We supply police forces and airport security teams with bomb disposal equipment, and want a tracked bomb disposal robot to sell to them. It goes ahead of the officer, inspects a suspect object, and picks it up or moves it.

1. We expect to sell 150 a year. It is a premium product: it must work when called on, and price comes second.
2. One officer lifts it out of a car. It weighs at most 29 kg with batteries.
3. Stowed, and with its aerial off, it is at most 720 mm long and 430 mm high. With its arm ahead it is at most 460 mm wide, so that it passes along a coach's aisle.
4. It drives at 2.8 km/h or more, and goes up and down stairs of 38 degrees. It must also manage one flight with its payload.
5. Its arm reaches 1,200 mm ahead of the tracks and 1,500 mm above the floor. In an aisle, it works on the seats at 90 degrees to either side.
6. It lifts 6.8 kg at 750 mm ahead of the tracks, on level ground. It may refuse moves that would tip it over.
7. It grasps objects up to 130 mm wide, and can turn them without limit.
8. If power fails, or someone presses the stop button, robot, arm and load stay where they are. The stop must not depend on software.
9. The officer sees ahead, behind, the whole scene and the object in the grip, and can speak and listen by radio. Where radio is forbidden, control and picture go through a cable.
10. It runs at 24 V, to suit our chargers, for 3 hours of mixed work. Batteries are changed without tools.
11. It works in rain and street grit, and a knock against the arm must not break its drives.
12. The maker is a machining and sheet-metal shop. It has no casting dies or injection moulds, and the volume won't pay for them. Assembly is by hand.

## Design

## What the brief loads

The parts add up to an estimated 33.4 kg, so I size everything for that: 328 N empty, and 394 N with the payload. On stairs of 38 degrees, with a rolling resistance of 0.06, each track needs 328 × 0.663 / 2 × 0.066 m = 7.2 N m, or 8.6 N m loaded.

The payload hangs 345 mm beyond the wrist. At full stretch it puts 67 N × 1.385 m = 93 N m on the shoulder. With the arm's own weight, I estimate 140 N m there and 81 N m at the elbow.

## Long when it works, short in the car

| Choice | Taken | Rejected, and why |
|---|---|---|
| Support ahead | Flippers on the track axles | Fixed tracks reaching as far: 612 + 184 = 796 mm long, against 720 |
| Arm | Sections of 485, 555 and 380 mm | Two equal ones of 649 mm for the required reach: folded, the elbow ends 489 mm behind the middle, so 489 + 306 = 795 mm |
| Work to the side | Turret | Turning the robot: its diagonal is 737 mm, and the aisle 460 |
| Arm joints | Worm drives | A plain gearhead must give 140 N m, 11 times what the 40 mm one here gives |
| Track drive | Motor beside the axle, with a chain | A motor on the axle: the flippers' shaft runs there |

The turret stands near the nose, 209 mm ahead of the middle, for reach. The tracks' last ground contact is then only 15 mm ahead of its axis. With the front flippers down, the support reaches 199 mm ahead. The rear pair does the same when the robot backs downstairs, and shares its parts.

The forearm is cranked by 97 mm, so that it folds over the elbow's motor. The gripper folds back beside it.

## Flippers and tracks on one axle

A 20 mm shaft joins each pair of flippers and runs through hollow hubs. Each hub turns in a 6808 bearing in the side plate, and on two 6804 bearings round the shaft. It carries the track wheel and the flipper's pulley, so all belts of a side run together. Three road wheels carry each lower run, and a fourth tensions the upper one.

The track motor turns at 8,200 rpm through 32:1 and a 2:1 chain. That is 128 rpm, and 3.2 km/h at the cords' radius of 66 mm.

## Joints that hold without power

Every worm has a lead angle of 4.8 degrees, so friction holds the joint. This costs efficiency: I count on 41%. It also hides blows from the motor, so each wheel sits on a ring that slips above the drive's peak. The angle sensor's magnet is on the output side, so a slip loses no angle.

| Axis | Needs, N m | Gets, N m | Slips at |
|---|---|---|---|
| Each track | 7.2; 8.6 loaded | 0.175 × 32 × 2 × 0.77 = 8.6; peak 15 | – |
| Flipper pair | 164 N × 0.187 = 31, to raise one end empty | 4.8 × 28 × 0.41 = 55; peak 67 | 100 |
| Turret | 140 × sin 10° = 24, on a cross slope | 1.6 × 40 × 0.41 = 26 | 42 |
| Shoulder | 140 | 12.5 × 30 × 0.41 = 154 | 230 |
| Elbow | 81 | 7.5 × 30 × 0.41 = 92 | 230 |
| Wrist | 67 × 0.345 + 3 = 26 | 2.3 × 30 × 0.41 = 28 | 45 |
| Roll | 67 × 0.05 = 3.4, load 50 mm off axis | 5 | – |

Turret, shoulder and wrist have a tenth or less in hand on an estimated 41%, so that must be measured before release.

The upper arm is a 40 mm square tube with 2 mm walls. The full 140 N m over its 3,670 mm³ gives 38 MPa. Lifting puts at most 81 N m on the 30 mm forearm: over 1,960 mm³, that is 41 MPa. A knock can reach 230 N m before a clutch slips, which gives 63 and 117 MPa. 6061-T6 yields at about 240, so it bears both.

A screw and four links close two fingers. Their 22 N m together give 11 / 0.081 m = 136 N at the pads, so the payload needs a friction of 67 / (2 × 136) = 0.25. Rubber pads should give that.

## Pieces for 150 robots a year

| Pieces | Material | Process, and what it asks |
|---|---|---|
| Tub | 5052 sheet, 2 mm | Laser and six bends: floor, nose and tail in one |
| Side plates | 6061 | Milled from 15 mm to 2 mm webs; both hubs' bearing seats in one set-up |
| Deck | 6061, 4 mm | Laser, then the turret's seal seat is bored |
| Gear cases, covers, arm blocks | 6061 | Milled, with tool radii in the pockets |
| Flipper plates, shafts, cheeks, fingers | 7075 | Laser, turned or milled |
| Worms | 42CrMo4 | Turned, hardened, ground |
| Wheels and pulleys | Acetal | Turned from rod, then milled |
| Arm tubes | 6061 | Sawn and drilled |
| Tracks, flipper belts | Natural rubber on woven aramid | Pressed; the endless sleeve sets the length |
| Jaw nut; links | Phosphor bronze; 304 | Milled; laser |
| Battery bay, zoom camera's case, mast yoke, clip | PA12 | Printed from powder, without moulds |

I buy gearmotors, worm wheels with their clutch rings, bearings, seals, chains, sensors, cameras, radio and batteries.

## Power, stop and cables

Two 24 V packs of 5.55 Ah hold 266 Wh, or 89 W for 3 hours. Each feeds one board's motors. The stop button cuts the relays' coils, the track brakes and the large drivers' enable directly, without the controllers.

The turret's loom hangs in a loop below it and takes up the twist. A pin stops a slipping turret before the loom winds up. The arm's harness runs outside, with a loop at each joint, and parts at two plugs by the shoulder. The roll joint turns endlessly, so a slip ring feeds the jaws and their camera.

## Building and servicing it

1. Build the worm drives on the bench.
2. Screw the side plates into the tub; fit cameras and lamps.
3. Fit the driven hubs with their motors and chains, then flipper drives, shafts and the other hubs, then boards, radio and battery bay.
4. Slide on each track with its two wheels, then fit pulleys and flippers, and tension the tracks.
5. Build the turret into the deck, and screw the deck down.
6. Add arm and gripper, then the arm's harness, mast, main aerial, batteries and lids.

Four thumb screws hold the battery lid. Two screwed lids open onto the boards.

## Check against the brief

| Need | Verdict |
|---|---|
| 1. Volume, price | Processes suit 150 a year; not costed. Reliability isn't shown: worms, belts and cable loops need endurance tests |
| 2. 29 kg | **Missed**: about 33.4 kg. Shorter arm sections would save some, but cost reach. The arm must come off the turret by hand, and leave it sealed against rain, so that each part is under 29 kg; will the buyer accept two lifts? |
| 3. Size | Met without cables and their plugs: 641 mm long against 720, 387 high against 430, 410 wide against 460. Cables must fit in the 79 mm left in length and 43 in height, which is to be measured |
| 4. Speed | Met by calculation: 3.2 km/h against 2.8 |
| 4. Stairs | Torque met empty: 7.2 N m against 8.6. Loaded, it isn't shown: 8.6 is the motors' whole rating, on estimated losses, so their heating over one flight must be worked out. Grip and balance to be tested |
| 5. Reach | Met: 1,323 mm ahead against 1,200, with the flippers down, and 1,680 up against 1,500 |
| 5. Work to the side | To be tested: the arm turns 100 degrees each way, once raised to clear mast and aerial, but I estimate that tipping limits it, empty, to 0.6 m from the turret's axis, or 1.2 m with the elbow drawn back |
| 6. Payload | To be tested: I estimate 840 mm ahead of the tracks, flippers down |
| 7. Grasp | **Missed** for wide, smooth boxes; endless roll met. The jaws open to 150 mm at their tips, but the pads then stand at an angle, so the hold on 130 mm is to be tested. At 32 degrees they push a smooth box out below a friction of tan 32° = 0.62, so they must swivel to lie flat; whether 130 mm still fits between them must be checked |
| 8. Holding | **Missed** at the roll and, until their motors have brakes, at the worms, which hold the flippers and arm joints by friction alone; the rest to be tested: brakes hold the tracks, and a screw the jaws, also by friction. Roll has neither brake nor worm, so an off-centre load can turn it: its motor needs a power-off brake |
| 8. Stop | Met: wired |
| 9. Sight, speech, cable | **Missed** where radio is forbidden: the radio's supply has no switch, and needs one. The rest is met: five cameras, speaker, microphone, radio and tether socket |
| 10. 24 V, battery change | Met, with the gripper away from the hatch: when stowed, it hangs over one pack. The buyer must say whether the chargers suit LiFePO4 |
| 10. 3 hours | To be tested: electronics at 2 A take 48 of the 89 W, so the motors' mean draw must be worked out |
| 11. Rain, grit, knocks | To be tested. The roll has no slipping ring: it needs one, or a sum showing that its gearhead bears a knock on the jaws |
| 12. Tooling | Met: no casting dies or injection moulds. Tracks, flipper belts and finger pads do need press moulds |

These weak spots remain:

- Straight to the side, the full payload is limited to about 0.29 m from the turret's axis, or 0.65 m with the elbow drawn back. The controller works out the centre of mass and refuses moves beyond such limits. What load it has to lift off a seat is still to be asked of the buyer.
- Nose downhill with the payload and folded flippers, the robot stands on only about 16 degrees. The front flippers must be down, so with a payload the controller must refuse to drive ahead until they are, unless the officer has set it to climb; that rule isn't in the model yet. Its tilt sensor notices a stair's edge only once the robot tips. Down stairs it must go backwards with a payload: lowered flippers add only 184 mm ahead, less than from one step's edge to the next.
- With the load far ahead, nearly all 394 N can rest on the front flippers: 394 × 0.187 = 74 N m. They hold that, but can't lift it until the arm is drawn in. If their clutch slipped, the robot would tip, so it slips at 100, which is 35% above; 85 would be only 15%. At 100 the worm wheel's teeth see about 82 MPa in root shear, and bear 128. The shaft's square end sees 142 MPa if one flipper takes it all, and 7075-T6 yields in shear at about 290.
- The worms hold by friction, so the wrong grease could let them run back. Their motors need power-off brakes too, which add weight. The brakes' room and wires have to be worked out: both plugs by the shoulder have no free pin. The model below has neither the arm that comes off by hand, nor the brakes, nor the swivelling pads, nor the radio's switch, and can't be released without them.
- The jaws have no position sensor, so the nut meets its open stop at full speed. That blow must be measured.

design.py (build123d, millimetres) builds the pieces and their assembly, and ends with product, the parts list, where each made piece names the folder of its shop programs. Its other words: bodies: what moves as one, the first standing still; joins: how the copies of a body hold; joints: a tree, each at 0 in the pose drawn; stops: copies that meet at the end of a range; loops: pins that close a linkage; couples: gears, screws, belts and cables; order: each copy with the way it comes from, and how far; show: about six seconds of the product at work; carries: the load of its use; yearly: how many are made in a year; spec: the ratings, loads, sizes and flows of such a product; drives: what moves each axis; tools: tool points with their payload; harnesses: wires and cables with their ends, holds and runs, cut to length; tolerances: datums, sizes and fits that matter, by piece. Part 1 of 4:

FILE: design.py
"""Tracked bomb disposal robot with four flippers and a five-axis arm. The nose points to -y."""

import math
from collections import defaultdict, namedtuple
from contextlib import contextmanager

from build123d import *


FLIPPER_ANGLE = 145  # from pointing straight out
SHOULDER_ANGLE = 24  # from lying back on the deck
ELBOW_ANGLE = 33  # from lying parallel to the upper arm

# Hull
HULL_X, HULL_Y = 105, 266  # half width, half length
BELLY_Z, DECK_Z = 41, 174
TUB_T, TUB_BEVEL, TUB_LIP = 2, 18, 12
DECK_T, LID_T = 4, 3
DECK_FOAM, DECK_GAP, LEDGE = 3, 2, 4.5  # the gasket free and squeezed, and the ledge that it lies on
LID_FOAM, LID_GAP = 4, 2.7
FLOOR_Z, LAND_Z = BELLY_Z + TUB_T, DECK_Z - DECK_T
RIM_Z = LAND_Z - DECK_GAP
SIDE_T, SIDE_WEB, SIDE_RIM, SIDE_SCALLOP = 15, 2, 7, 4
SIDE_X = HULL_X - SIDE_T
RIB_Y, RIB_W = 90, 11
SEAM_X = 98  # the line of screws in the side plates' edges
DECK_PITCH = 50
DECK_SCREWS_Y = [k * DECK_PITCH for k in range(-5, 6)]
FLOOR_SCREWS_Y = (-180, -110, -40, 40, 110, 180)
END_SCREWS_Z = (82, 151)
CORNER_X, CORNER_LEG, CORNER_SCREW_X = (52, HULL_X), 30, 59
HATCH_X, LID_LAP = 77, (14, 8)
BATTERY_HATCH_Y = 58
SERVICE_HATCH_AT, SERVICE_HATCH_Y = 116, 30
LID_SCREW_X, LID_NUT_D, LID_NUT_HEAD = 84, 7, 9
HANDLE_Y, HANDLE_H, HANDLE_T, HANDLE_FOOT = (-50, 100), 60, 12, 8
CAMERA_Z, LAMP_Z = 141, 112
PANEL_SCREWS = [(x, z) for x in (-23, 23) for z in (98, 126, 154)]
CAMERA_WINDOW, LAMP_WINDOW = (34, 26), (36, 18)
MICROPHONE_AT, MICROPHONE_SCREWS = (-66, 112), 7
BATTERY, BATTERY_HEAD, BATTERY_X = (54, 108, 104), 18, 49
BATTERY_PAD, BATTERY_PAD_Y = (148, 12, 20), -33
BAY_WALL, BAY_H, BAY_SCREW_Y, BAY_TIE = 2.5, 40, 40, (85.5, 38)
TRAY_X, TRAY_Y, TRAY_Z, TRAY_FOOT = (-59.5, 43.5), (60, 200), 95, 18
TRAY_SCREWS = [(x, y) for x in (-36, 36) for y in (-58, 58)]
BOARD = (102, 130, 1.6)
BOARD_SCREWS = [(x, y) for x in (-45, 45) for y in (-57, 0, 57)]
STANDOFF, BOARD_TIE_Y, TRAY_TIE = 8, -44, (-40, 82)
RADIO_AT, RADIO_SOCKET, RADIO_AERIALS = (136, 143), (4, 0, 19), [(37, -6, 10), (37, 6, 10)]
GLAND_BORE = 3.2
DECK_PORTS = {"switch": (-62, 180, 16.2), "stop": (-62, 222, 16.2), "tether": (-26, 180, 12.2),
              "mast": (-28, 228, 12), "stub": (26, 196, 6.2), "aerial": (54, 225, 12)}  # x, y, hole

# Running gear
WHEEL_R, WHEEL_TEETH, TIP_TEETH = 66, 18, 9  # radii and pitch are those of the belts' cords
RIB_PITCH = 2 * math.pi * WHEEL_R / WHEEL_TEETH
RIB_R, RIDGE_W, RIDGE_H = 3.5, 8, 5
CORD_T, CORD_EDGE, CORD_COVER = 1, 4, 1.5  # the cord layer, the rubber beside it, and the rubber on each of its faces
BELT_T, RIBS_A_CLEAT = CORD_T + 2 * CORD_COVER, 3
TRACK_RIBS, TRACK_W, TRACK_X, TRACK_CLEAT = 57, 52, 135, (24, 17, 14)  # cleat: root, crest, height
FLIPPER_RIBS, FLIPPER_W, FLIPPER_X, FLIPPER_CLEAT = 30, 28, 179, (10, 7, 11)
TRACK_SLACK, TRACK_LIFT = 1.45, 18  # a track is so much longer than its two wheels ask, and taut when its top run is lifted so far
TIP_R = WHEEL_R * TIP_TEETH / WHEEL_TEETH
AXLE_Y = ((TRACK_RIBS - WHEEL_TEETH) * RIB_PITCH - TRACK_SLACK) / 4
RIM_R, TIP_RIM_R = WHEEL_R - BELT_T / 2, TIP_R - BELT_T / 2
AXLE_Z = RIM_R + BELT_T + TRACK_CLEAT[2]
FLIPPER_L, FLIPPER_PLATE_X, FLIPPER_PLATE_T = 187.2, 194, 6
FLIPPER_SQUARE, BOSS_SQUARE, BOSS_D, BOSS_FLANGE, FLIPPER_CAP_T = 15, 28, 30, (40, 3), 5  # the shaft's end in its boss, and the boss in its plate
SHIM_T = 0.9  # behind each boss; picked at assembly, so that it keeps END_PLAY with the cap's screw tight
WHEEL_W, PULLEY_W, WHEEL_BOLT_R, WHEEL_HOLLOW = 46, 26, 27, 56.5
HUB_D, HUB_WAIST, HUB_SEAT, HUB_FLATS, HUB_END = 42, 35, 40, 37.6, 177
HUB_BEARING_X, HUB_PILOT = SIDE_X + 2, 49
HUB_MOUTH, HUB_CLIP_GROOVE, HUB_CLIP_T = 4, 33.7, 1.2  # a drive hub's inner bearing lies so deep, behind a DIN 472 circlip of 32
WHEEL_DISH, HUB_FLANGE_D, HUB_FLANGE_T, HUB_LOBE_R, PULLEY_DISH = 16, 46, 12, 6, (72, 12)
SLEEVE_D, SLEEVE_WALL, SLEEVE_HOLE, SLEEVE_SEAT = 8, 1.2, 8.1, 4  # round each of the wheels' screws
SHIELD_D, SHIELD_T, SHIELD_GAP = 56, 1.2, 0.6  # the dirt shield outside each hub's seal
ROAD_R, ROAD_W, ROAD_WHEELS_Y = 28, 18, (-RIB_Y, 0, RIB_Y)
ROAD_DROP = RIM_R - RIDGE_H - ROAD_R  # from the main axles down to the road wheels'
TENSION_Z = AXLE_Z + ROAD_DROP + TRACK_LIFT
TENSION_T, JACK_LEG, JACK_DROP, JACK_OUT, JACK_L = 12, (10, 20), 30, 7, 30
CHAIN_PITCH, ROLLER_D, SPROCKET_T, CHAIN_X = 9.525, 6.35, 5.3, 82  # ISO 606 chain 06B
HUB_TEETH, MOTOR_TEETH, CHAIN_LINKS = 22, 11, 36
CHAIN_SPAN, CHAIN_DROP = 91.3, 13.7
CHAIN_SLOPE = math.degrees(math.asin(CHAIN_DROP / CHAIN_SPAN))
BRACKET_X, BRACKET_T, BRACKET_SCREWS, BRACKET_SOLE = 62, 8, 32, 4
SQUARE_NUT = (7, 3.2)  # DIN 557 M4
STAY_AT, STAY_W, CHAIN_TAKE_UP = (106, 88), 12, 4  # where a motor's bracket is screwed to the side plate

# Shafts: 20 mm with DIN 6885 keys, and flats or a square at the ends
SHAFT_D, FLATS, KEY, KEY_SEAT, KEYWAY = 20, 14, 6, 3.5, 2.8
SQUARE, SQUARE_R, SQUARE_BOND = 22, 3, 0.08  # the ends of the shoulder's and the elbow's shaft, and their room for retaining compound
MOTOR_SOCKET, RELIEF_AT, RELIEF_D = 17, 14.5, 4.2  # a blind keyway runs out into a cross hole
SLIP = 0.03  # comes off a shaft that slides in
PRESS = 0.01  # goes onto a journal that is pressed into a bearing (m5)
TIGHT = 0.02  # comes off the hole for a pressed bearing (N7), dowel or key
HARD_COAT = 0.03  # hard anodising; half of it grows outward, so a diameter gains as much
BOND, SPIGOT_BOND = 0.05, 0.15  # room for retaining compound, and for epoxy in a raw tube
END_GAP = 0.4  # a shaft ends so far inside what its screw clamps
HUB_BORE, HUB_BEARING, TIP_BORE = 32 - TIGHT, 52 - TIGHT, 21 - 3 * TIGHT  # bearings 6804, 6808, and 6801 in acetal
PIN_SEAT = {d: d - TIGHT for d in (4, 5, 6)}  # m6 dowels, ISO 2338 and ISO 8734
PIN_RELIEF = 5.1  # takes a 5 mm dowel in a piece that a bore or another dowel already locates
FORK_PIN_EYE, FORK_PIN_ZONE = 6.02, 0.02  # a cheek's holes for its two 6 mm dowels, and the tolerance of their position in cheek and block
SHANK_HOLE = 6.1  # where an M6 screw locates a piece, or is its pivot
LEAD_IN, EDGE_BREAK = 0.5, 0.3

# Worm drives. In a drive's frame the wheel turns about Z, the worm lies along Y on the +X side, and the motor is at +Y.
# The wheels are throated, in CuAl10Fe5Ni5, which bears 660 MPa on the flank and 128 in root shear (ISO/TS 14521); no drive's rating asks over 580 and 60.
# nose, tail: the worm's bearings; seat: the wheel's bore; slip: N m at which the clutch ring under the wheel gives way
Drive = namedtuple("Drive", "size module teeth worm_d thread face seat slip pocket half rear wide corner screw flange_pitch pin nose tail")
LARGE = Drive("Large", module=2.5, teeth=30, worm_d=30, thread=36, face=20, seat=58, slip=230, pocket=86, half=47, rear=47, wide=23, corner=26,
              screw=4, flange_pitch=17.5, pin=10, nose="7201", tail="7203")
MEDIUM = Drive("Medium", module=2, teeth=28, worm_d=24, thread=28, face=16, seat=40, slip=100, pocket=66, half=37, rear=37, wide=20, corner=25,
               screw=3, flange_pitch=13.5, pin=8, nose="7001", tail="7002")
SMALL = Drive("Small", module=1.5, teeth=30, worm_d=18, thread=22, face=12, seat=34, slip=45, pocket=56, half=32, rear=36, wide=18, corner=14,
              screw=3, flange_pitch=13.5, pin=8, nose="7901", tail="7802")
SLEW = SMALL._replace(teeth=40, face=14, seat=40, slip=42, pocket=68)
Bearing = namedtuple("Bearing", "bore outside width")
WORM_BEARINGS = {"7201": Bearing(12, 32, 10), "7203": Bearing(17, 40, 12), "7001": Bearing(12, 28, 8), "7002": Bearing(15, 32, 9),
                 "7901": Bearing(12, 24, 6), "7802": Bearing(15, 24, 5)}
Circlip = namedtuple("Circlip", "groove thick back lug")
CIRCLIPS = {12: Circlip(11.5, 1, 1.8, 3.3), 34: Circlip(32.3, 1.5, 3.8, 5.4), 40: Circlip(37.5, 1.75, 4.4, 6), 58: Circlip(55, 2, 5.6, 7.3)}  # DIN 471
WHEEL_HUB, WHEEL_COLLAR, OUTPUT_BEARING, OUTPUT_SEAL = 30, 33, 42 - TIGHT, 37
COVER_T, END_PLAY, BACKLASH, CLUTCH_T = 3, 0.1, 0.2, 1
CASE_WALL, CASE_HOLLOW = 4, (50, 80)  # the large drives' walls are hollowed between these diameters
SENSOR_REACH, SENSOR_GAP, MAGNET_T = 9, 0.5, 3
CAP_THREAD, CAP_PITCH, CAP_L, CAP_BORE, THRUST_WASHER = 27, 1, 8, 24, 2
CAP_TAPPED, CAP_ENTERS = 6.5, 4  # the tap's lead leaves 5 of full thread, so the cap has a turn in hand when it meets its bearing
FLIPPER_CASE_SPIGOT, FLIPPER_CASE_SCREWS = 1.8, 24
FOOT_X, FOOT_TOE, FOOT_T, FOOT_SCREWS = 38, 31, 6.5, (32, 24)  # the toe leaves the cheeks room for 220 degrees

# Turret and arm
TURRET_Y = -209
TURRET_WHEEL_Z = 139
TURRET_D, TURRET_T, TURRET_GAP, TURRET_BORE = 94, 10, 0.5, 18
CHANNEL, GROMMET_T, GROMMET_SQUEEZE = (12, 8.5), 6, 1.2
TURRET_BEARING = (60, 78, 10)
TURRET_SEAL = (65, 72, 4)
TURRET_ARM_X, TURRET_ARMS_Y, TURRET_ARM_W = 86, (-19, 33), 20
TURRET_SCREWS = [(x, y) for x in (-41, 41) for y in (-34, 34)] + [(side * (TURRET_ARM_X - 7), y) for side in (-1, 1) for y in TURRET_ARMS_Y]
TURRET_STOPS, STOP_WASHER_T = [(x, y) for x, y in TURRET_SCREWS[:4] if y > 0], 2
TURRET_DOWELS = [(x, 7) for x in (-50, 50)]
STOP_PIN_R, STOP_PIN_Z = 55, 6.5  # the tip of the turret's stop pin, from the axis and above the deck
CLUTCH_DOWEL_R = 23  # three dowels in the spindle's shoulder turn the wheel's carrier
UPPER_ARM, FOREARM, GRIPPER = 485, 555, 380
UPPER_TUBE, FORE_TUBE, TUBE_WALL = 40, 30, 2
ELBOW_CRANK, WRIST_RISE = 97, 1
ELBOW_STOW, WRIST_STOW = -2.5, 180  # the wrist drops ahead of the shoulder, and the gripper lies back beside the forearm
FOREARM_RUN = math.sqrt(FOREARM**2 - (ELBOW_CRANK + WRIST_RISE) ** 2)
FORK_X, CHEEK_T, CHEEK_R = 27, 8, 20
SHOULDER_BLOCK_AT, ELBOW_BLOCK_AT, BLOCK_L = 80, 46, 40
SPIGOT_L, SPIGOT_SCREWS = 40, (10, 30)
TIE_MOUNTS, TIE_TAB = {"Tie post": (18, 5), "Tie saddle": (6, 3)}, 11  # height of each, and of its tab
PLUG_WALL_X, PLUG_WALL_H, PLUG_TIE = 45, 60, (38, 54)  # the bracket for the arm's two plugs
PLUG_WINDOW_Y, PLUG_WINDOW_H = (-20, 8), 6  # the loom rises through its bend
CLIP_RELIEF, CLIP_FOOT = 1.5, 7  # below its foot the clip stands off the bracket, so that its back can bend
PLUG_X, CLIP_Y, CLIP_Z, CLIP_SCREWS = 54.5, (-FOOT_TOE, -17), (13, 48), [(-27, 44), (-21, 44)]
ARM_PLUGS, ARM_PLUGS_Y, PLUG_D = {"power": (12, 21), "signals": (20, 35)}, -15, 12  # pins and height of each

# Gripper: Y runs from the wrist axis to the fingertips
GRIPPER_X, PAYLOAD = 68, 6.8
WRIST_BLOCK = (22, 32, -18, 40)  # half height, face toward the wrist, back, front
BARREL_D, BARREL_END, BARREL_SCREWS = 42, 112, 17.5
SLIP_RING_Y, LEAD_HOLE_Y, ROLL_BEARINGS_Y, SPINDLE_END = (56, 78), 51, (80, 100), 130
WIRE_WAY, CROSS_PIN_Y = 9.5, 122
JAW_BODY_Y, JAW_BODY_X, JAW_BODY_Z, JAW_PLATE_T = (113, 217), 18, 25, 4
JAW_LEAD_Y, JAW_MOTOR_BORE = 138, 32.5
JAW_SCREWS = [(y, z) for y in (194, 211) for z in (-20.5, 20.5)]
NUT_Y, NUT_PIN_Z, SCREW_PITCH = 229, 10, 1.25
NUT_OVERRUN = 0.5  # past shut, for the nut to take up the pins' play and squeeze the pads
FINGER_PIVOT, FINGER_LEVER, FINGER_SWING = (264, 26), 20, 37
FINGER_W, LEVER_W, LINK_T, LINK_EYE = 35.6, 27, 4, 4.1
PAD_T, PAD_RIB, TOOL_POINT = 6, 5, 35
PAD_FACE = [(90, 13), (54, 23), (44, 23), (18, 0), (0, 0)]  # back from the tip, and out from the axis: a hollow that hooks behind pipes up to 115
ZOOM_CASE, ZOOM_AT, ZOOM_SCREWS = (54, 86, 56), (-22, 84), (22, 23)
ZOOM_KNOB_AT, ZOOM_LUG_X = (18, 40), (-6, 8)

# Mast and aerial
REAR_POST_Y = 225
MAST_X, MAST_PIVOT_Z, MAST_D, MAST_L, MAST_FOLD, MAST_STOP_R = -108, 226, 20, 140, 60, 16
MAST_CAMERA_Z = 175  # above the pivot
AERIAL_X, AERIAL_Z = 113, 312
MAST_HOLE, AERIAL_HOLE = SHANK_HOLE, 12.2

X, Y, Z = Vector(1, 0, 0), Vector(0, 1, 0), Vector(0, 0, 1)
CUT = Mode.SUBTRACT
DOWN, UP = (Align.CENTER, Align.CENTER, Align.MAX), (Align.CENTER, Align.CENTER, Align.MIN)
PITCH = {3: 0.5, 4: 0.7, 5: 0.8, 6: 1, 8: 1.25}
CLEARANCE = {3: 3.4, 4: 4.5, 5: 5.5, 6: 6.6}


# ---------------------------------------------------------------- features

def facing(point, out, x=None):
    """A place whose Z points along out."""
    return Plane(point, x_dir=x, z_dir=out).location


def polar(r, degrees):
    return r * math.cos(math.radians(degrees)), r * math.sin(math.radians(degrees))


def square(half):
    return [(a, b) for a in (-half, half) for b in (-half, half)]


def outline(*corners):
    """A polygon; a third number rounds that corner."""
    with BuildSketch(mode=Mode.PRIVATE) as sketch:
        points = [c[:2] for c in corners]
        turning = sum(a[0] * b[1] - a[1] * b[0] for a, b in zip(points, points[1:] + points[:1]))
        Polygon(*(points if turning > 0 else points[::-1]), align=None)
        for u, v, radius in (c for c in corners if len(c) == 3 and c[2]):
            fillet(sketch.vertices().sort_by_distance((u, v, 0))[0], radius)
    return sketch.sketch


def oblong(u0, u1, v0, v1, r=0):
    return outline((u0, v0, r), (u1, v0, r), (u1, v1, r), (u0, v1, r))


def wraps(circles):
    """A taut band goes anticlockwise round circles (u, v, r). For each, the angle at which it arrives and how far it wraps, in degrees."""
    leaves = [math.degrees(math.atan2(v1 - v0, u1 - u0) - math.acos((r0 - r1) / math.hypot(u1 - u0, v1 - v0)))
              for (u0, v0, r0), (u1, v1, r1) in zip(circles, circles[1:] + circles[:1])]
    return [(arrive % 360, (leave - arrive) % 360) for arrive, leave in zip(leaves[-1:] + leaves, leaves)]


def band(circles, more=0):
    """What that band encloses, with every radius larger by more."""
    arcs = [[Vector(u, v) + Vector(polar(r + more, arrive + share * wrap)) for share in (0, 0.5, 1)] for (u, v, r), (arrive, wrap) in zip(circles, wraps(circles))]
    with BuildSketch(mode=Mode.PRIVATE) as sketch:
        with BuildLine():
            for arc, following in zip(arcs, arcs[1:] + arcs[:1]):
                ThreePointArc(*arc)
                Line(arc[-1], following[0])
        make_face()
    return sketch.sketch


def loop(r0, r1, span):
    """A band round two circles; the second lies span along X."""
    return band([(0, 0, r0), (span, 0, r1)])


def round_band(circles, count, start=0):
    """Evenly spaced places on a band, with X outward; the first lies start past the back of the first circle."""
    stretches, turns = [], wraps(circles)
    for (u, v, r), (u1, v1, r1), (arrive, wrap) in zip(circles, circles[1:] + circles[:1], turns):
        stretches.append((Pos(u, v) * Rot(0, 0, arrive), r, r * math.radians(wrap), math.sqrt((u1 - u) ** 2 + (v1 - v) ** 2 - (r1 - r) ** 2)))
    length, places = sum(arc + run for _, _, arc, run in stretches), []
    for k in range(count):
        along = (circles[0][2] * math.radians(180 - turns[0][0]) + start + k * length / count) % length
        for centre, r, arc, run in stretches:
            if 0 <= along < arc + run:
                places.append(centre * Rot(0, 0, math.degrees(min(along, arc) / r)) * Pos(r, max(along - arc, 0)))
            along -= arc + run
    return places


def pad(shape, low, high, plane=Plane.XY, at=((0, 0),), mode=Mode.ADD):
    """Extrudes a shape, at each of the places, between two heights over a plane."""
    with BuildSketch(plane.offset(low), mode=Mode.PRIVATE) as sketch:
        with Locations(*at):
            add(shape)
    extrude(sketch.sketch, amount=high - low, dir=plane.z_dir, mode=mode)


def boss(points, out, d, height, mode=Mode.ADD):
    with Locations(*[facing(p, out) for p in points]):
        Cylinder(d / 2, height, align=UP, mode=mode)


def drilled(points, out, d, depth, mouth=0):
    """Holes into a face that looks along out; mouth is the width of a 90 degree chamfer or countersink."""
    with Locations(*[facing(p, out) for p in points]):
        Cylinder(d / 2, depth, align=DOWN, mode=CUT)
        if mouth:
            Cone(d / 2, d / 2 + mouth, mouth, align=DOWN, mode=CUT)


def tapped(points, out, d, depth):
    """Blind tapped holes, drilled two pitches deeper than their thread."""
    drilled(points, out, round(d - PITCH[d], 1), depth + 2 * PITCH[d])
    drilled(points, out, d, depth)


def countersunk(points, out, d, depth):
    """Seats for ISO 10642 screws."""
    drilled(points, out, CLEARANCE[d], depth, (2.24 * d - CLEARANCE[d]) / 2)


def turned(*profile, axis=Z, mode=Mode.ADD):
    """Revolves corners (radius, length along the axis)."""
    with BuildSketch(Plane((0, 0, 0), x_dir=X, z_dir=X.cross(axis)), mode=Mode.PRIVATE) as sketch:
        add(outline(*profile))
    revolve(sketch.sketch, axis=Axis((0, 0, 0), axis), mode=mode)


def stepped(start, *steps, axis=Z, mode=Mode.ADD, edge=LEAD_IN):
    """A shaft, or with CUT a bore, of steps (diameter, end), with a lead-in at both ends."""
    lead, profile, z = edge if mode == CUT else -edge, [], start
    for d, end in steps:
        profile = profile[:-1] + [(d / 2, end)] if profile and profile[-1][0] == d / 2 else profile + [(d / 2, z), (d / 2, end)]
        z = end
    first, last = profile[0][0], profile[-1][0]
    turned((0, start), (first + lead, start), (first, start + edge), *profile[1:-1], (last, z - edge), (last + lead, z), (0, z), axis=axis, mode=mode)


def hexagon(across):
    return outline(*[polar(across / math.sqrt(3), 60 * k) for k in range(6)])


def bend_radius(t):
    return t if t <= 3 else 1.5 * t


def strip(line, t):
    """The section of a bent sheet along a middle line."""
    points, r = [Vector(p) for p in line], bend_radius(t)
    ways = [(b - a).normalized() for a, b in zip(points, points[1:])]
    left, right = [], []
    for p, a, b in zip(points, ways[:1] + ways, ways + ways[-1:]):
        shift, turn = Z.cross(a + b) * (t / 2 / (1 + a.dot(b))), a.cross(b).Z
        radii = (0, 0) if abs(turn) < 1e-6 else (r, r + t) if turn > 0 else (r + t, r)
        left.append(((p + shift).X, (p + shift).Y, radii[0]))
        right.append(((p - shift).X, (p - shift).Y, radii[1]))
    return outline(*right, *left[::-1])


def keyway(bore, width, depth, low, high):
    pad(oblong(0, bore / 2 + depth, -width / 2, width / 2), low, high, mode=CUT)


def motor_socket(drive, mouth, out):
    """Takes a gearmotor's keyed shaft, in the end of a shaft along Z."""
    relief = mouth - out * RELIEF_AT
    drilled([(0, 0, mouth)], Z * out, drive.pin, MOTOR_SOCKET, LEAD_IN)
    keyway(drive.pin, *motor_key(drive), *sorted((mouth, relief)))
    boss([(0, 0, relief)], X, RELIEF_D, SHAFT_D, CUT)


def key_seat(d, at, length):
    """DIN 6885 seat on the +X side of a shaft."""
    pad(loop((KEY - TIGHT) / 2, (KEY - TIGHT) / 2, length - KEY), d / 2 - KEY_SEAT, d, Plane.YZ, [Pos(0, at - (length - KEY) / 2) * Rot(0, 0, 90)], CUT)


def flats(across, low, high, count=2, room=SLIP):
    pad(oblong(-across, across, (across - room) / 2, across), low, high, at=PolarLocations(0, count).locations, mode=CUT)


def flatted_eye():
    """The hole that takes a shaft's flatted end."""
    return oblong(-SHAFT_D / 2, SHAFT_D / 2, -FLATS / 2, FLATS / 2, 2.8)


def square_eye(across=SQUARE, tight=0):
    half = across / 2 - tight
    return oblong(-half, half, -half, half, SQUARE_R - tight)


def slot(width, travel):
    return Pos(-travel / 2, 0) * loop(width / 2, width / 2, travel)


# ---------------------------------------------------------------- hull

# Middle lines of the bent pieces, in their XZ planes
TUB_END = [(HULL_Y - TUB_BEVEL - TUB_T / 2, BELLY_Z + TUB_T / 2), (HULL_Y - TUB_T / 2, BELLY_Z + TUB_BEVEL + TUB_T / 2),
           (HULL_Y - TUB_T / 2, RIM_Z - TUB_T / 2), (HULL_Y - TUB_LIP, RIM_Z - TUB_T / 2)]
TUB_LINE = [(-u, z) for u, z in TUB_END[::-1]] + TUB_END
TRAY_HALF = (TRAY_Y[1] - TRAY_Y[0]) / 2
TRAY_END = [(TRAY_HALF - TUB_T / 2, TRAY_Z - FLOOR_Z - TUB_T / 2), (TRAY_HALF - TUB_T / 2, TUB_T / 2), (TRAY_HALF - TRAY_FOOT, TUB_T / 2)]
TRAY_LINE = [(-u, z) for u, z in TRAY_END[::-1]] + TRAY_END
CORNER_LINE = [(-TUB_T / 2, -CORNER_LEG), (-TUB_T / 2, TUB_T / 2), (CORNER_LEG, TUB_T / 2)]
TRAY_AT = (sum(TRAY_X) / 2, -sum(TRAY_Y) / 2)
TRACK_MOTOR_Y = -AXLE_Y + polar(CHAIN_SPAN, CHAIN_SLOPE)[0]
BRACKET_FEET = [(-BRACKET_X - BRACKET_T / 2, TRACK_MOTOR_Y + y) for y in (-BRACKET_SCREWS, BRACKET_SCREWS)]


def make_tub():
    """Floor, nose and tail in one bent sheet. Its X runs from nose to tail."""
    with BuildPart() as part:
        pad(strip(TUB_LINE, TUB_T), -HULL_X, HULL_X, Plane.XZ)
        for end in (-1, 1):
            wall = Plane((end * HULL_Y, 0, 0), x_dir=end * Y, z_dir=end * X)
            on_wall = lambda points: [wall.from_local_coords(p) for p in points]
            for (w, h), z in ((CAMERA_WINDOW, CAMERA_Z), (LAMP_WINDOW, LAMP_Z)):
                pad(oblong(-w / 2, w / 2, z - h / 2, z + h / 2, 4), -TUB_T, 0, wall, mode=CUT)
            drilled(on_wall(PANEL_SCREWS), end * X, CLEARANCE[3], TUB_T)
            drilled(on_wall([(x, z) for x in (-SEAM_X, SEAM_X) for z in END_SCREWS_Z]), end * X, CLEARANCE[4], TUB_T)
            floor = [(SEAM_X, y) for y in FLOOR_SCREWS_Y] + [(0, BAY_SCREW_Y)] + [(TRAY_AT[0] + x, TRAY_AT[1] + y) for x, y in TRAY_SCREWS]
            drilled([(-end * y, end * x, BELLY_Z) for x, y in floor + BRACKET_FEET], -Z, CLEARANCE[4], TUB_T)
        drilled([(-HULL_Y, x, END_SCREWS_Z[1]) for x in (-CORNER_SCREW_X, CORNER_SCREW_X)], -X, 5.4, TUB_T)  # M4 clinch nuts
        drilled([(-HULL_Y, -MICROPHONE_AT[0], MICROPHONE_AT[1] + k * MICROPHONE_SCREWS) for k in (-1, 0, 1)], -X, CLEARANCE[3], TUB_T)
    return part.part


def scallops(screws, rim, depth):
    """Corners that thin a rim between its screws."""
    corners = []
    for a, b in zip(screws, screws[1:]):
        corners += [(a + 4, rim), (a + 8, rim + depth, 5.5), (b - 8, rim + depth, 5.5), (b - 4, rim)]
    return corners


def make_side_plate():
    """Carries the wheels of one side, and the flipper drive at its -X end. Its outline is the tub's inside, right up to the lips' ends.
    The deck bears on its edge, outside the gasket's ledge. Z points outward."""
    end, lip, bend = HULL_Y - TUB_T, HULL_Y - TUB_LIP, bend_radius(TUB_T)
    bevel = TUB_BEVEL - TUB_T / 2 * (2 - math.sqrt(2))
    edge = [(end - bevel, FLOOR_Z, bend), (end, FLOOR_Z + bevel, bend), (end, RIM_Z - TUB_T, bend), (lip, RIM_Z - TUB_T), (lip, LAND_Z)]
    low, high, seat = FLOOR_Z + SIDE_RIM, RIM_Z - SIDE_RIM - 1, 30
    near, far, (stay_y, stay_z) = RIB_Y - RIB_W / 2, RIB_Y + RIB_W / 2, STAY_AT
    below = lambda a, b: scallops([y for y in FLOOR_SCREWS_Y if a < y < b], low, -SIDE_SCALLOP)
    above = lambda a, b: scallops([y for y in DECK_SCREWS_Y if a < y < b], high, SIDE_SCALLOP)[::-1]
    axle_boss = [(-20, low, 5.5), (-6, low + 7, 5.5), (6, low + 7, 5.5), (20, low, 5.5)]
    middle = [(-near, low, 5.5), *axle_boss, (near, low, 5.5), (near, high, 5.5), *above(-near, near), (-near, high, 5.5)]
    round_hub = [(AXLE_Y - seat, low), (AXLE_Y - seat, AXLE_Z + seat), (end - SIDE_RIM, AXLE_Z + seat), (end - SIDE_RIM, high - 16), (end - 22, high - 16), (end - 22, high)]
    bay = [(far, low, 5.5), *below(far, end), *[(*c, 5.5) for c in round_hub], *above(far, end - 22), (far, high, 5.5)]
    stay = [(far, stay_z + 6, 5.5), (stay_y + 9, stay_z + 6, 4), (stay_y + 9, stay_z - 6, 4), (far, stay_z - 6, 5.5)]
    hubs = [(y, AXLE_Z, SIDE_T) for y in (-AXLE_Y, AXLE_Y)]
    seam = SEAM_X - SIDE_X
    with BuildPart() as part:
        pad(outline(*edge, *[(-c[0], *c[1:]) for c in edge[::-1]]), 0, SIDE_T)
        for side in (-1, 1):
            pad(outline(*[(side * c[0], *c[1:]) for c in (bay + stay if side > 0 else bay)]), 0, SIDE_T - SIDE_WEB, mode=CUT)
            tapped([(side * end, z, seam) for z in END_SCREWS_Z], side * X, 4, 9.2)
        pad(outline(*middle), 0, SIDE_T - SIDE_WEB, mode=CUT)
        pad(slot(CLEARANCE[5], CHAIN_TAKE_UP), 0, SIDE_T, at=[STAY_AT], mode=CUT)
        pad(oblong(-HULL_Y, HULL_Y, RIM_Z, DECK_Z), 0, LEDGE, mode=CUT)
        drilled([p[:2] for p in hubs], -Z, HUB_PILOT, SIDE_T, 0.3)
        drilled(hubs, Z, HUB_BEARING, HULL_X - HUB_BEARING_X, LEAD_IN)  # bearing 6808 and its seal
        drilled([(u - AXLE_Y, AXLE_Z + v, SIDE_T) for u, v in square(FLIPPER_CASE_SCREWS)], Z, CLEARANCE[5], SIDE_T)
        tapped([(y, AXLE_Z - ROAD_DROP, SIDE_T) for y in ROAD_WHEELS_Y] + [(-RIB_Y, TENSION_Z, SIDE_T)], Z, 6, 11)
        drilled([(-RIB_Y, TENSION_Z - JACK_DROP, SIDE_T)], Z, PIN_SEAT[6], 10, 0.3)
        drilled([(y, LAND_Z, seam) for y in DECK_SCREWS_Y[1:-1]], Y, 4, LAND_Z - high + 3)
        tapped([(y, LAND_Z, seam) for y in (DECK_SCREWS_Y[0], DECK_SCREWS_Y[-1])], Y, 4, 10.5)
        drilled([(y, FLOOR_Z, seam) for y in FLOOR_SCREWS_Y], -Y, 4, SIDE_RIM)
    return part.part


HATCHES = [(0, BATTERY_HATCH_Y), (-SERVICE_HATCH_AT, SERVICE_HATCH_Y), (SERVICE_HATCH_AT, SERVICE_HATCH_Y)]


def lid_screws(half):
    return [(x, y) for x in (-LID_SCREW_X, LID_SCREW_X) for y in (-half / 2, half / 2)]


def hatch(half, beside=0, beyond=0):
    return oblong(-HATCH_X - beside, HATCH_X + beside, -half - beyond, half + beyond, 4 + beyond)


def make_deck():
    with BuildPart() as part:
        pad(oblong(-HULL_X, HULL_X, 1 - HULL_Y, HULL_Y - 1, 2), -DECK_T, 0)
        for at, half in HATCHES:
            pad(hatch(half), -DECK_T, 0, at=[(0, at)], mode=CUT)
            drilled([(x, at + y) for x, y in lid_screws(half)], Z, LID_NUT_D, DECK_T)
        drilled([(x, y) for x in (-SEAM_X, SEAM_X) for y in DECK_SCREWS_Y], Z, CLEARANCE[4], DECK_T)
        drilled([(x, DECK_SCREWS_Y[0]) for x in (-CORNER_SCREW_X, CORNER_SCREW_X)], Z, 4, DECK_T)
        drilled([(0, TURRET_Y, -DECK_T)], -Z, TURRET_SEAL[1], DECK_T, LEAD_IN)  # H8 to ISO 6194; the bearing's outer ring backs the seal
        for (x, y), d in zip(TURRET_DOWELS, (5, PIN_RELIEF)):  # one dowel places the turret's case, and the other clocks it
            drilled([(x, TURRET_Y + y, -DECK_T)], -Z, d, DECK_T, 0.3)
        drilled([(x, TURRET_Y + y) for x, y in TURRET_SCREWS], Z, CLEARANCE[6], DECK_T)
        for x, y, d in DECK_PORTS.values():
            drilled([(x, y)], Z, d, DECK_T)
    return part.part


def make_deck_gasket():
    """Closed-cell EPDM foam, like the lids' gaskets. It runs inside the deck's screws."""
    with BuildPart() as part:
        pad(oblong(-SIDE_X - LEDGE, SIDE_X + LEDGE, TUB_T - HULL_Y, HULL_Y - TUB_T, 2), 0, DECK_FOAM)
        pad(oblong(2 - SIDE_X, SIDE_X - 2, TUB_LIP - HULL_Y, HULL_Y - TUB_LIP, 2), 0, DECK_FOAM, mode=CUT)
    return part.part


def lid(half):
    with BuildPart() as part:
        pad(hatch(half, *LID_LAP), 0, LID_T)
        drilled(lid_screws(half), -Z, CLEARANCE[4], LID_T)
    return part.part


def lid_gasket(half):
    with BuildPart() as part:
        pad(hatch(half, *LID_LAP), 0, LID_FOAM)
        pad(hatch(half), 0, LID_FOAM, mode=CUT)
        drilled(lid_screws(half), -Z, LID_NUT_HEAD, LID_FOAM)
    return part.part


def make_battery_lid():
    return lid(BATTERY_HATCH_Y)


def make_battery_gasket():
    return lid_gasket(BATTERY_HATCH_Y)


def make_service_lid():
    return lid(SERVICE_HATCH_Y)


def make_service_gasket():
    return lid_gasket(SERVICE_HATCH_Y)


def make_lid_nut():
    """Pressed into the deck. It is blind, so no water passes the screw, and the lid stops on its head."""
    with BuildPart() as part:
        stepped(-7, (LID_NUT_D + 2 * TIGHT, 0), (LID_NUT_HEAD, LID_GAP))
        tapped([(0, 0, LID_GAP)], Z, 4, 6.2)
    return part.part


def make_battery_pad():
    """Foam of 40 kPa, which the lid presses onto both packs with three times their weight. It hangs from Y = 0."""
    w, h, t = BATTERY_PAD
    with BuildPart() as part:
        pad(oblong(-w / 2, w / 2, -h, 0), 0, t)
    return part.part


BATTERIES_X = (-BATTERY_X, BATTERY_X)


def make_battery_bay():
    w, l = BATTERY[0] / 2 + 0.5, BATTERY[1] / 2 + 0.5
    with BuildPart() as part:
        pad(oblong(-BATTERY_X, BATTERY_X, -6, 6), 0, 13, at=[(0, -BAY_SCREW_Y), (0, BAY_SCREW_Y)])
        pad(oblong(-w - BAY_WALL, w + BAY_WALL, -l - BAY_WALL, l + BAY_WALL, 6), 0, BAY_H, at=[(x, 0) for x in BATTERIES_X])
        pad(oblong(-BAY_TIE[0] - 4, BAY_TIE[0] + 4, -6, 6, 2), BAY_H - 4, BAY_H, at=[(0, -BAY_TIE[1]), (0, BAY_TIE[1])])
        pad(oblong(-1.25, 1.25, -3, 3), BAY_H - 4, BAY_H, at=[(a * (BAY_TIE[0] - 5), b * BAY_TIE[1]) for a, b in square(1)], mode=CUT)  # for cable ties
        pad(oblong(-w, w, -l, l, 4), BAY_WALL, BAY_H, at=[(x, 0) for x in BATTERIES_X], mode=CUT)
        drilled([(0, -BAY_SCREW_Y), (0, BAY_SCREW_Y)], -Z, 3.3, 13)
    return part.part


def make_corner_bracket():
    """Guards the nose's upper edge, and ties the deck to the nose. Y is across the hull."""
    half, screw = (CORNER_X[1] - CORNER_X[0]) / 2, (SEAM_X - CORNER_SCREW_X) / 2
    with BuildPart() as part:
        pad(strip(CORNER_LINE, TUB_T), -half, half, Plane.XZ)
        drilled([(-TUB_T, y, END_SCREWS_Z[1] - DECK_Z) for y in (-screw, screw)], -X, CLEARANCE[4], TUB_T)
        drilled([(HULL_Y + DECK_SCREWS_Y[0], y, TUB_T) for y in (-screw, screw)], Z, CLEARANCE[4], TUB_T)
    return part.part


def make_handle():
    foot = (HANDLE_Y[1] - HANDLE_Y[0]) / 2
    side = [(foot - 18, HANDLE_H - 10, 8), (foot - 18, 0), (foot + 8, 0), (foot + 8, HANDLE_FOOT, 2), (foot - 9, HANDLE_FOOT, 3.5), (foot - 9, HANDLE_H, 14)]
    with BuildPart() as part:
        pad(outline(*side, *[(-c[0], *c[1:]) for c in side[::-1]]), -HANDLE_T / 2, HANDLE_T / 2)
        drilled([(-foot, HANDLE_FOOT), (foot, HANDLE_FOOT)], Y, CLEARANCE[4], HANDLE_FOOT)
    return part.part


def make_camera_holder():
    """Clamps the flanges of a drive camera and a lamp against the inside of the hull. Z points into the hull."""
    with BuildPart() as part:
        pad(oblong(-28, 28, 93, 160, 4), 0, 8)
        for (w, h), z in ((CAMERA_WINDOW, CAMERA_Z), (LAMP_WINDOW, LAMP_Z)):
            pad(oblong(-w / 2 - 2, w / 2 + 2, z - h / 2 - 2, z + h / 2 + 2, 5.5), 0, 2, mode=CUT)
            pad(oblong(1 - w / 2, w / 2 - 1, z - h / 2 + 1, z + h / 2 - 1, 3.5), 0, 8, mode=CUT)
        drilled(PANEL_SCREWS, -Z, 3, 8)
    return part.part


def make_board_tray():
    """Bridges a track motor; its windows let air reach the board's underside. Its X runs along the hull."""
    half = (TRAY_X[1] - TRAY_X[0]) / 2
    with BuildPart() as part:
        pad(strip(TRAY_LINE, TUB_T), -half, half, Plane.XZ)
        pad(oblong(-21, 21, -36, 36, 6), TRAY_Z - FLOOR_Z - TUB_T, TRAY_Z - FLOOR_Z, at=[(-28, 0), (28, 0)], mode=CUT)
        drilled([(y, x) for x, y in TRAY_SCREWS], -Z, 5.4, TUB_T)  # M4 clinch nuts
        drilled([(-TRAY_HALF, TRAY_AT[0] - TRAY_TIE[0] + x, TRAY_TIE[1] - FLOOR_Z) for x in (-4.5, 4.5)], -X, 3.5, TUB_T)  # for the tie of the turret's cable loop
        drilled([(y, x, TRAY_Z - FLOOR_Z) for x, y in BOARD_SCREWS], Z, 4.2, TUB_T)  # M3 standoffs
    return part.part


def make_main_board():
    with BuildPart() as part:
        pad(oblong(-BOARD[0] / 2, BOARD[0] / 2, -BOARD[1] / 2, BOARD[1] / 2), 0, BOARD[2])
        drilled(BOARD_SCREWS, -Z, 3.2, BOARD[2])
    return part.part


BOARD_TIE_HOLES = [(x - TRAY_AT[0], BOARD_TIE_Y) for x in (-4, 4)]


def make_arm_board():
    with BuildPart() as part:
        add(make_main_board())
        drilled(BOARD_TIE_HOLES, -Z, 3.2, BOARD[2])
    return part.part


# ---------------------------------------------------------------- running gear

TRACK_PATH = [(0, 0, WHEEL_R), (2 * AXLE_Y, 0, WHEEL_R), (AXLE_Y, TENSION_Z - AXLE_Z, WHEEL_R - ROAD_DROP)]  # the circles that the cords go round
FLIPPER_PATH = [(0, 0, WHEEL_R), (FLIPPER_L, 0, TIP_R)]


def endless(path, inside, outside, width):
    """A layer of a belt, between two distances from its cords' middle."""
    with BuildSketch(mode=Mode.PRIVATE) as layer:
        add(band(path, outside))
        add(band(path, inside), mode=CUT)
    extrude(layer.sketch, amount=width / 2, both=True)


def cord_layer(path, width):
    """An endless, open-woven aramid sleeve, which sets a belt's length within 0.1%. It is cured between two plies of rubber, so no wheel touches it."""
    with BuildPart() as part:
        endless(path, -CORD_T / 2, CORD_T / 2, width - 2 * CORD_EDGE)
    return part.part


def make_track_cord():
    return cord_layer(TRACK_PATH, TRACK_W)


def make_flipper_cord():
    return cord_layer(FLIPPER_PATH, FLIPPER_W)


def belt(path, width, ribs, cleat, start=0):
    """A rubber belt with cleats outside, and driving ribs and a guiding ridge inside. The ribs are evenly spaced along its cords."""
    (root, crest, high), half = cleat, BELT_T / 2
    places, cords = round_band(path, ribs, start), cord_layer(path, width)
    with BuildPart() as part:
        with BuildSketch():
            add(band(path, half))
            with Locations(*places[::RIBS_A_CLEAT]):
                add(outline((0, -root / 2), (half + high, -crest / 2, 1.5), (half + high, crest / 2, 1.5), (0, root / 2)))
            add(band(path, -half), mode=CUT)
            with Locations(*places), Locations((-half, 0)):
                Circle(RIB_R)
        extrude(amount=width / 2, both=True)
        endless(path, -half - RIDGE_H, 0, RIDGE_W)
        add(cords, mode=CUT)
        for out in (Z, -Z):  # the mould's pins centre the sleeve by its edges, under each cleat
            drilled([place.position + out * width / 2 for place in places[::RIBS_A_CLEAT]], out, 2, CORD_EDGE)
    return part.part


def make_track():
    return belt(TRACK_PATH, TRACK_W, TRACK_RIBS, TRACK_CLEAT, WHEEL_R * math.radians(180 - FLIPPER_ANGLE) + RIB_PITCH - TRACK_SLACK / 4)


def make_flipper_belt():
    return belt(FLIPPER_PATH, FLIPPER_W, FLIPPER_RIBS, FLIPPER_CLEAT)


def toothed_rim(r, teeth, width):
    """A wheel with grooves for a belt's ribs and ridge."""
    groove = RIDGE_W / 2 + 0.5
    stepped(-width / 2, (2 * r, -groove), (2 * (r - RIDGE_H) - 1, groove), (2 * r, width / 2))
    with PolarLocations(r, teeth):
        Cylinder(RIB_R + 0.5, width, mode=CUT)


WHEEL_BOLTS = [polar(WHEEL_BOLT_R, 120 * k) for k in range(3)]


def spoked_wheel(width):
    toothed_rim(RIM_R, WHEEL_TEETH, width)
    stepped(-width / 2, (HUB_D + 0.05, width / 2), mode=CUT)
    with BuildSketch(mode=Mode.PRIVATE) as windows:
        Circle(WHEEL_HOLLOW)
        Circle(25.5, mode=CUT)
        with PolarLocations(40, 3):
            Rectangle(40, 6, mode=CUT)
        with PolarLocations(40, 3, start_angle=60):
            Rectangle(40, 5, mode=CUT)
        with PolarLocations(WHEEL_BOLT_R, 3):
            add(loop(7.5, 2.8, 16), mode=CUT)
        fillet([v for v in windows.vertices() if not 26 < math.hypot(v.X, v.Y) < WHEEL_HOLLOW - 2], 6.5)
    extrude(windows.sketch, amount=width, both=True, mode=CUT)
    drilled([(*p, width / 2) for p in WHEEL_BOLTS], Z, SLEEVE_HOLE, width)


def make_track_wheel():
    """Dished over the hub's flange, so that both wheels of a side slide on from outside with the track round them."""
    with BuildPart() as part:
        spoked_wheel(WHEEL_W)
        drilled([(0, 0, -WHEEL_W / 2)], -Z, 2 * WHEEL_HOLLOW + 1, WHEEL_DISH)
    return part.part


SPACER_X = (TRACK_X + WHEEL_W / 2, FLIPPER_X - PULLEY_W / 2)
STACK_X = (TRACK_X - WHEEL_W / 2 + WHEEL_DISH, FLIPPER_X + PULLEY_W / 2 - PULLEY_DISH[1])  # wheel, spacer and pulley, from the hub's flange to the washers


def make_wheel_spacer():
    t = SPACER_X[1] - SPACER_X[0]
    with BuildPart() as part:
        boss([(0, 0)], Z, 2 * WHEEL_BOLT_R + 18, t)
        drilled([(0, 0)], -Z, HUB_D + 0.4, t)
        drilled(WHEEL_BOLTS, -Z, SLEEVE_D + 0.5, t)
    return part.part


def make_flipper_pulley():
    with BuildPart() as part:
        spoked_wheel(PULLEY_W)
        drilled([(0, 0, PULLEY_W / 2)], Z, *PULLEY_DISH)
    return part.part


def make_wheel_sleeve():
    """A hollow dowel in the hub's flange. It takes its screw's preload past the acetal, and drives the wheels by its flank: 185 N, or 0.8 MPa, at the motor's peak."""
    return ring(SLEEVE_D - 2 * SLEEVE_WALL, SLEEVE_D, STACK_X[1] - STACK_X[0] + SLEEVE_SEAT)


def idler_bore(width):
    """For two bearings 6801."""
    stepped(-width / 2, (TIP_BORE, 5 - width / 2), (18, width / 2 - 5), (TIP_BORE, width / 2), mode=CUT)


def make_tip_wheel():
    with BuildPart() as part:
        toothed_rim(TIP_RIM_R, TIP_TEETH, PULLEY_W)
        idler_bore(PULLEY_W)
        drilled([(*polar(18.5, 360 / TIP_TEETH * k), PULLEY_W / 2) for k in range(TIP_TEETH)], Z, 10, PULLEY_W)
    return part.part


def make_tip_axle():
    """Z = 0 is the middle of the tip wheel."""
    half, plate = PULLEY_W / 2, FLIPPER_PLATE_X - FLIPPER_X
    with BuildPart() as part:
        stepped(-half - 3, (12 - SLIP / 3, -half - 1.1), (11.5, -half), (12 - SLIP / 3, half), (14.5, half + 0.5), (18, plate))  # DIN 471 groove
        tapped([(0, 0, plate)], Z, 6, 12)
    return part.part


SPROCKET_X = (CHAIN_X - SPROCKET_T / 2, HUB_BEARING_X)  # its collar bears on the bearing's inner ring, and one circlip holds both


SEAL_SLEEVE_X, SEAL_SLEEVE_BORE = (HUB_BEARING_X + 7, HULL_X + SHIELD_GAP + SHIELD_T), HUB_SEAT - 2 * TIGHT


def make_seal_sleeve():
    """The hardened and ground land on which a hub's lip seal runs. Its shield flings the track's grit away from the seal. Z is as on the hub."""
    start, end = SEAL_SLEEVE_X
    with BuildPart() as part:
        stepped(start, (HUB_D, end - SHIELD_T), (SHIELD_D, end), edge=0.3)
        stepped(start, (SEAL_SLEEVE_BORE, end), mode=CUT, edge=0.3)
    return part.part

def hub(start, *inner_end, mouth=()):
    """Z is the distance from the middle of the hull. The flange has a lobe for each sleeve. The circlips' grooves are to DIN 471 and 472."""
    flange, back = STACK_X[0], STACK_X[0] - HUB_FLANGE_T
    with BuildPart() as part:
        stepped(start, *inner_end, (HUB_SEAT + PRESS, SEAL_SLEEVE_X[1]), (HUB_D, SEAL_SLEEVE_X[1] + 2), (HUB_WAIST, back - 2),
                (HUB_D, flange + 8), (HUB_WAIST, SPACER_X[0] - 6), (HUB_D, HUB_END))
        with BuildSketch(Plane.XY.offset(back)) as lobes:
            Circle(HUB_FLANGE_D / 2)
            with PolarLocations(0, len(WHEEL_BOLTS)):
                add(loop(2 * HUB_LOBE_R, HUB_LOBE_R, WHEEL_BOLT_R))
            fillet([v for v in lobes.vertices() if math.hypot(v.X, v.Y) < WHEEL_BOLT_R], 6.5)
        extrude(amount=HUB_FLANGE_T)
        seat = mouth[-1][1] if mouth else start
        stepped(start, *mouth, (HUB_BORE, seat + 7), (30, HUB_END - 7), (HUB_BORE, HUB_END), mode=CUT)  # two bearings 6804, and a lip seal
        drilled([(*p, flange) for p in WHEEL_BOLTS], Z, 5, HUB_FLANGE_T)
        drilled([(*p, flange) for p in WHEEL_BOLTS], Z, SLEEVE_HOLE, SLEEVE_SEAT)
        if inner_end:
            flats(HUB_FLATS, start, SPROCKET_X[1] + 1)
    return part.part


DRIVE_HUB_X, IDLE_HUB_X = SPROCKET_X[0] - 4.35, HUB_BEARING_X - 1
DRIVE_BEARING_X = DRIVE_HUB_X + HUB_MOUTH


def make_drive_hub():
    return hub(DRIVE_HUB_X, (HUB_SEAT - SLIP, SPROCKET_X[0] - 1.85), (CIRCLIPS[HUB_SEAT].groove, SPROCKET_X[0]), (HUB_SEAT - SLIP, SPROCKET_X[1]),
               mouth=[(HUB_BORE, DRIVE_BEARING_X - HUB_CLIP_T - END_PLAY), (HUB_CLIP_GROOVE, DRIVE_BEARING_X)])


def make_idle_hub():
    return hub(IDLE_HUB_X)


def pitch_radius(teeth):
    return CHAIN_PITCH / 2 / math.sin(math.pi / teeth)


def roller_gap(teeth):
    """ISO 606: a seat round the origin, and flanks that curve out of the way of the entering roller. X points outward."""
    seat, flank, half = 3.25, 0.15 * ROLLER_D * (teeth + 2), 65 - 45 / teeth
    u, v = polar(seat, 180 - half)
    with BuildSketch(mode=Mode.PRIVATE) as sketch:
        with BuildLine():
            ThreePointArc((u, v), (-seat, 0), (u, -v))
            lower = JernArc((u, -v), polar(1, half - 90), flank, -math.degrees(5 / flank))
            upper = JernArc((u, v), polar(1, 90 - half), flank, math.degrees(5 / flank))
            Line(lower @ 1, upper @ 1)
        make_face()
    return sketch.sketch


def sprocket(teeth, collar_d, collar_end):
    """Z = 0 is the middle of the teeth, whose sides are relieved to enter the chain."""
    tip, half = round(2 * pitch_radius(teeth) + 3) / 2, SPROCKET_T / 2
    turned((0, -half), (tip - 3.5, -half), (tip, 1 - half), (tip, half - 1), (tip - 3.5, half), (collar_d / 2, half, 1), (collar_d / 2, half + 2), (0, half + 2))
    stepped(0, (collar_d, collar_end))
    pad(roller_gap(teeth), -half, half, at=PolarLocations(pitch_radius(teeth), teeth).locations, mode=CUT)


def make_hub_sprocket():
    with BuildPart() as part:
        sprocket(HUB_TEETH, 44, SPROCKET_X[1] - CHAIN_X)
        with BuildSketch():
            Circle(HUB_SEAT / 2 + 0.05)
            Rectangle(2 * HUB_SEAT, HUB_FLATS, mode=Mode.INTERSECT)
        extrude(amount=HUB_SEAT, both=True, mode=CUT)
    return part.part


def make_motor_sprocket():
    with BuildPart() as part:
        sprocket(MOTOR_TEETH, 22, 11)
        stepped(-SPROCKET_T / 2, (LARGE.pin, 11), mode=CUT)
        keyway(LARGE.pin, 3, 1.4, -SPROCKET_T, 11)
        drilled([(-11, 0, 7)], -X, 4, 8)
    return part.part


def make_motor_bracket():
    """Stands on the floor, with a stay to the side plate. It slides to tension the chain, and its three screws are reached from outside the hull.
    The slots are in its own feet, under square nuts that a pocket's wall keeps from turning, so the floor has only round holes. The origin is on the motor's axis."""
    floor, half = FLOOR_Z - AXLE_Z + CHAIN_DROP, STAY_W / 2
    u, v = -STAY_AT[0] - TRACK_MOTOR_Y, STAY_AT[1] - AXLE_Z + CHAIN_DROP
    foot, face, sole = BRACKET_SCREWS + 7, BRACKET_X + BRACKET_T - SIDE_X, floor + BRACKET_SOLE
    with BuildPart() as part:
        pad(outline((foot, floor), (foot, floor + 14), (u + half, v - half), (u + half, v + half, 2), (-22, v + half, 4), (-foot, floor + 14), (-foot, floor)), 0, BRACKET_T)
        pad(oblong(u - half, u + half, v - half, v + half, 2), face, 0)
        for side in (-1, 1):
            pad(oblong(side * (BRACKET_SCREWS - 9), side * foot, floor, floor + 14), -3, 0)
            pad(oblong(side * (BRACKET_SCREWS - 8.5), side * (foot + 5), sole, sole + 6, 2.8), (BRACKET_T - SQUARE_NUT[0]) / 2 - 0.1, BRACKET_T, mode=CUT)
            pad(slot(CLEARANCE[4], CHAIN_TAKE_UP), -sole, -floor, Plane.XZ, [(side * BRACKET_SCREWS, BRACKET_T / 2)], CUT)
        drilled([(0, 0, BRACKET_T)], Z, 25, BRACKET_T, LEAD_IN)
        drilled(square(LARGE.flange_pitch), -Z, CLEARANCE[4], BRACKET_T)
        tapped([(u, v, face)], -Z, 5, 11)
    return part.part


def make_road_wheel():
    """Rolls on the track's smooth middle ridge, and the ribs pass clear. Three carry each lower run, and a fourth tensions the upper one."""
    with BuildPart() as part:
        stepped(-ROAD_W / 2, (2 * ROAD_R, ROAD_W / 2), edge=1.5)
        idler_bore(ROAD_W)
        drilled([(*polar(19, 22.5 + 45 * k), ROAD_W / 2) for k in range(8)], Z, 11, ROAD_W)
    return part.part


AXLE_END = ROAD_W / 2 + END_PLAY


def stub_axle(foot):
    """A screw through it clamps it to the face at foot. It is longer than its wheel's seat, so the bearings aren't pinched. Z = 0 is the wheel's middle."""
    with BuildPart() as part:
        stepped(foot - TRACK_X, (14.5, -ROAD_W / 2), (12 - SLIP / 3, AXLE_END))
        drilled([(0, 0, AXLE_END)], Z, SHANK_HOLE, AXLE_END + TRACK_X - foot)
    return part.part


def make_road_axle():
    return stub_axle(HULL_X)


def make_tension_axle():
    return stub_axle(HULL_X + TENSION_T)


def make_tension_arm():
    """A bell crank, with the origin on its pivot. The jack screw in its leg bears on a dowel and lifts the top run by 0 to 40 mm, which is 7 mm of track:
    1.45 to let out and 5.6 to take up. Its lock nut and the pivot's screw are then tightened. The motor's peak and 100 N of pretension put 340 N on the jack screw at most."""
    near, far = JACK_LEG
    with BuildPart() as part:
        pad(outline((0, 8), (0, -8), (near, -12), (near, -JACK_DROP - 6, 3), (far, -JACK_DROP - 6, 3), (far, -7, 6), (RIB_Y, -4), (RIB_Y, 4)), 0, TENSION_T)
        boss([(0, 0)], Z, 20, TENSION_T)
        boss([(RIB_Y, 0)], Z, 16, TENSION_T)
        drilled([(0, 0)], -Z, SHANK_HOLE, TENSION_T)
        drilled([(RIB_Y, 0)], -Z, 6, TENSION_T)
        drilled([(far, -JACK_DROP, JACK_OUT)], X, 5, far - near)
    return part.part


def make_flipper_plate():
    with BuildPart() as part:
        pad(loop(52, 25, FLIPPER_L), 0, FLIPPER_PLATE_T)
        pad(outline((27, -40, 8), (89, -31, 8), (89, 31, 8), (27, 40, 8)), 0, FLIPPER_PLATE_T, mode=CUT)
        pad(outline((97, -30, 8), (168, -20, 8), (168, 20, 8), (97, 30, 8)), 0, FLIPPER_PLATE_T, mode=CUT)
        drilled([polar(36.5, a) for a in range(80, 281, 40)], -Z, 20, FLIPPER_PLATE_T)
        pad(loop(3.3, 3.3, 6), 0, FLIPPER_PLATE_T, at=[(FLIPPER_L - 4, 0)], mode=CUT)
        pad(square_eye(BOSS_SQUARE, TIGHT), 0, FLIPPER_PLATE_T, mode=CUT)
    return part.part


BOSS_X = (HUB_END + SHIM_T + END_PLAY, FLIPPER_PLATE_X + FLIPPER_PLATE_T - END_GAP)
BOSS_PILOT = FLIPPER_SQUARE + 0.5


def make_flipper_boss():
    """Pressed into the plate, it reaches inside the pulley and grips 21.6 mm of the shaft's square: 80 MPa when one flipper alone slips the clutch.
    Z is the distance from the middle of the hull."""
    (start, end), (flange_d, flange_t), half = BOSS_X, BOSS_FLANGE, FLIPPER_SQUARE / 2
    with BuildPart() as part:
        stepped(start, (23.5, start + 1), (BOSS_D, FLIPPER_PLATE_X - flange_t), (flange_d, FLIPPER_PLATE_X))
        pad(square_eye(BOSS_SQUARE), FLIPPER_PLATE_X, end)
        turned((BOSS_SQUARE / 2 - LEAD_IN, end), (flange_d / 2, end), (flange_d / 2, end - 1.5), mode=CUT)
        stepped(start, (BOSS_PILOT, end), mode=CUT)
        pad(oblong(-half, half, -half, half), start, end, mode=CUT)
    return part.part


def make_flipper_cap():
    """Clamps the plate to its boss's flange, and the boss to the shaft's shoulder."""
    with BuildPart() as part:
        stepped(0, (BOSS_FLANGE[0], FLIPPER_CAP_T))
        countersunk([(0, 0, FLIPPER_CAP_T)], Z, 6, FLIPPER_CAP_T)
    return part.part


FLIPPER_DRIVE_X = SIDE_X - MEDIUM.wide - COVER_T
FLIPPER_KEY = (FLIPPER_DRIVE_X, 36)  # middle and length


def make_flipper_shaft():
    """Ground and hard anodised, since the hubs' inner lip seals run on it, behind their sealed bearings."""
    shoulder, end = BOSS_X
    with BuildPart() as part:
        stepped(-end, (SHAFT_D - SLIP / 3 - HARD_COAT, end))
        key_seat(SHAFT_D, *FLIPPER_KEY)
        for side in (-1, 1):
            flats(FLIPPER_SQUARE - HARD_COAT, *sorted((side * shoulder, side * end)), count=4)
            tapped([(0, 0, side * end)], side * Z, 6, 12.5)
    return part.part


# ---------------------------------------------------------------- worm drives

def centres(drive):
    return (drive.module * drive.teeth + drive.worm_d) / 2


def lead(drive):
    """The lead angle is under 5 degrees, so the worm holds its load."""
    return math.pi * drive.module


def worm_side(drive):
    """How far a case reaches from the wheel's axis past the worm."""
    return centres(drive) + max(WORM_BEARINGS[drive.tail].outside / 2 + 3, drive.flange_pitch + 3.5)


def inner(drive):
    """From the middle of a drive to its output bearings."""
    return drive.wide - 8


def hub_half(drive):
    return drive.wide + COVER_T + LEAD_IN


def worm_ends(drive):
    """A bearing that is larger than the cap has a thrust washer behind it."""
    return CAP_L - drive.half + THRUST_WASHER * (WORM_BEARINGS[drive.nose].outside > CAP_BORE), drive.rear - 3


def sensor_level(drive):
    """Of the read head's axis, and of the middle of its magnet ring."""
    return (drive.face / 2 + 2) * (-1 if drive is SLEW else 1)
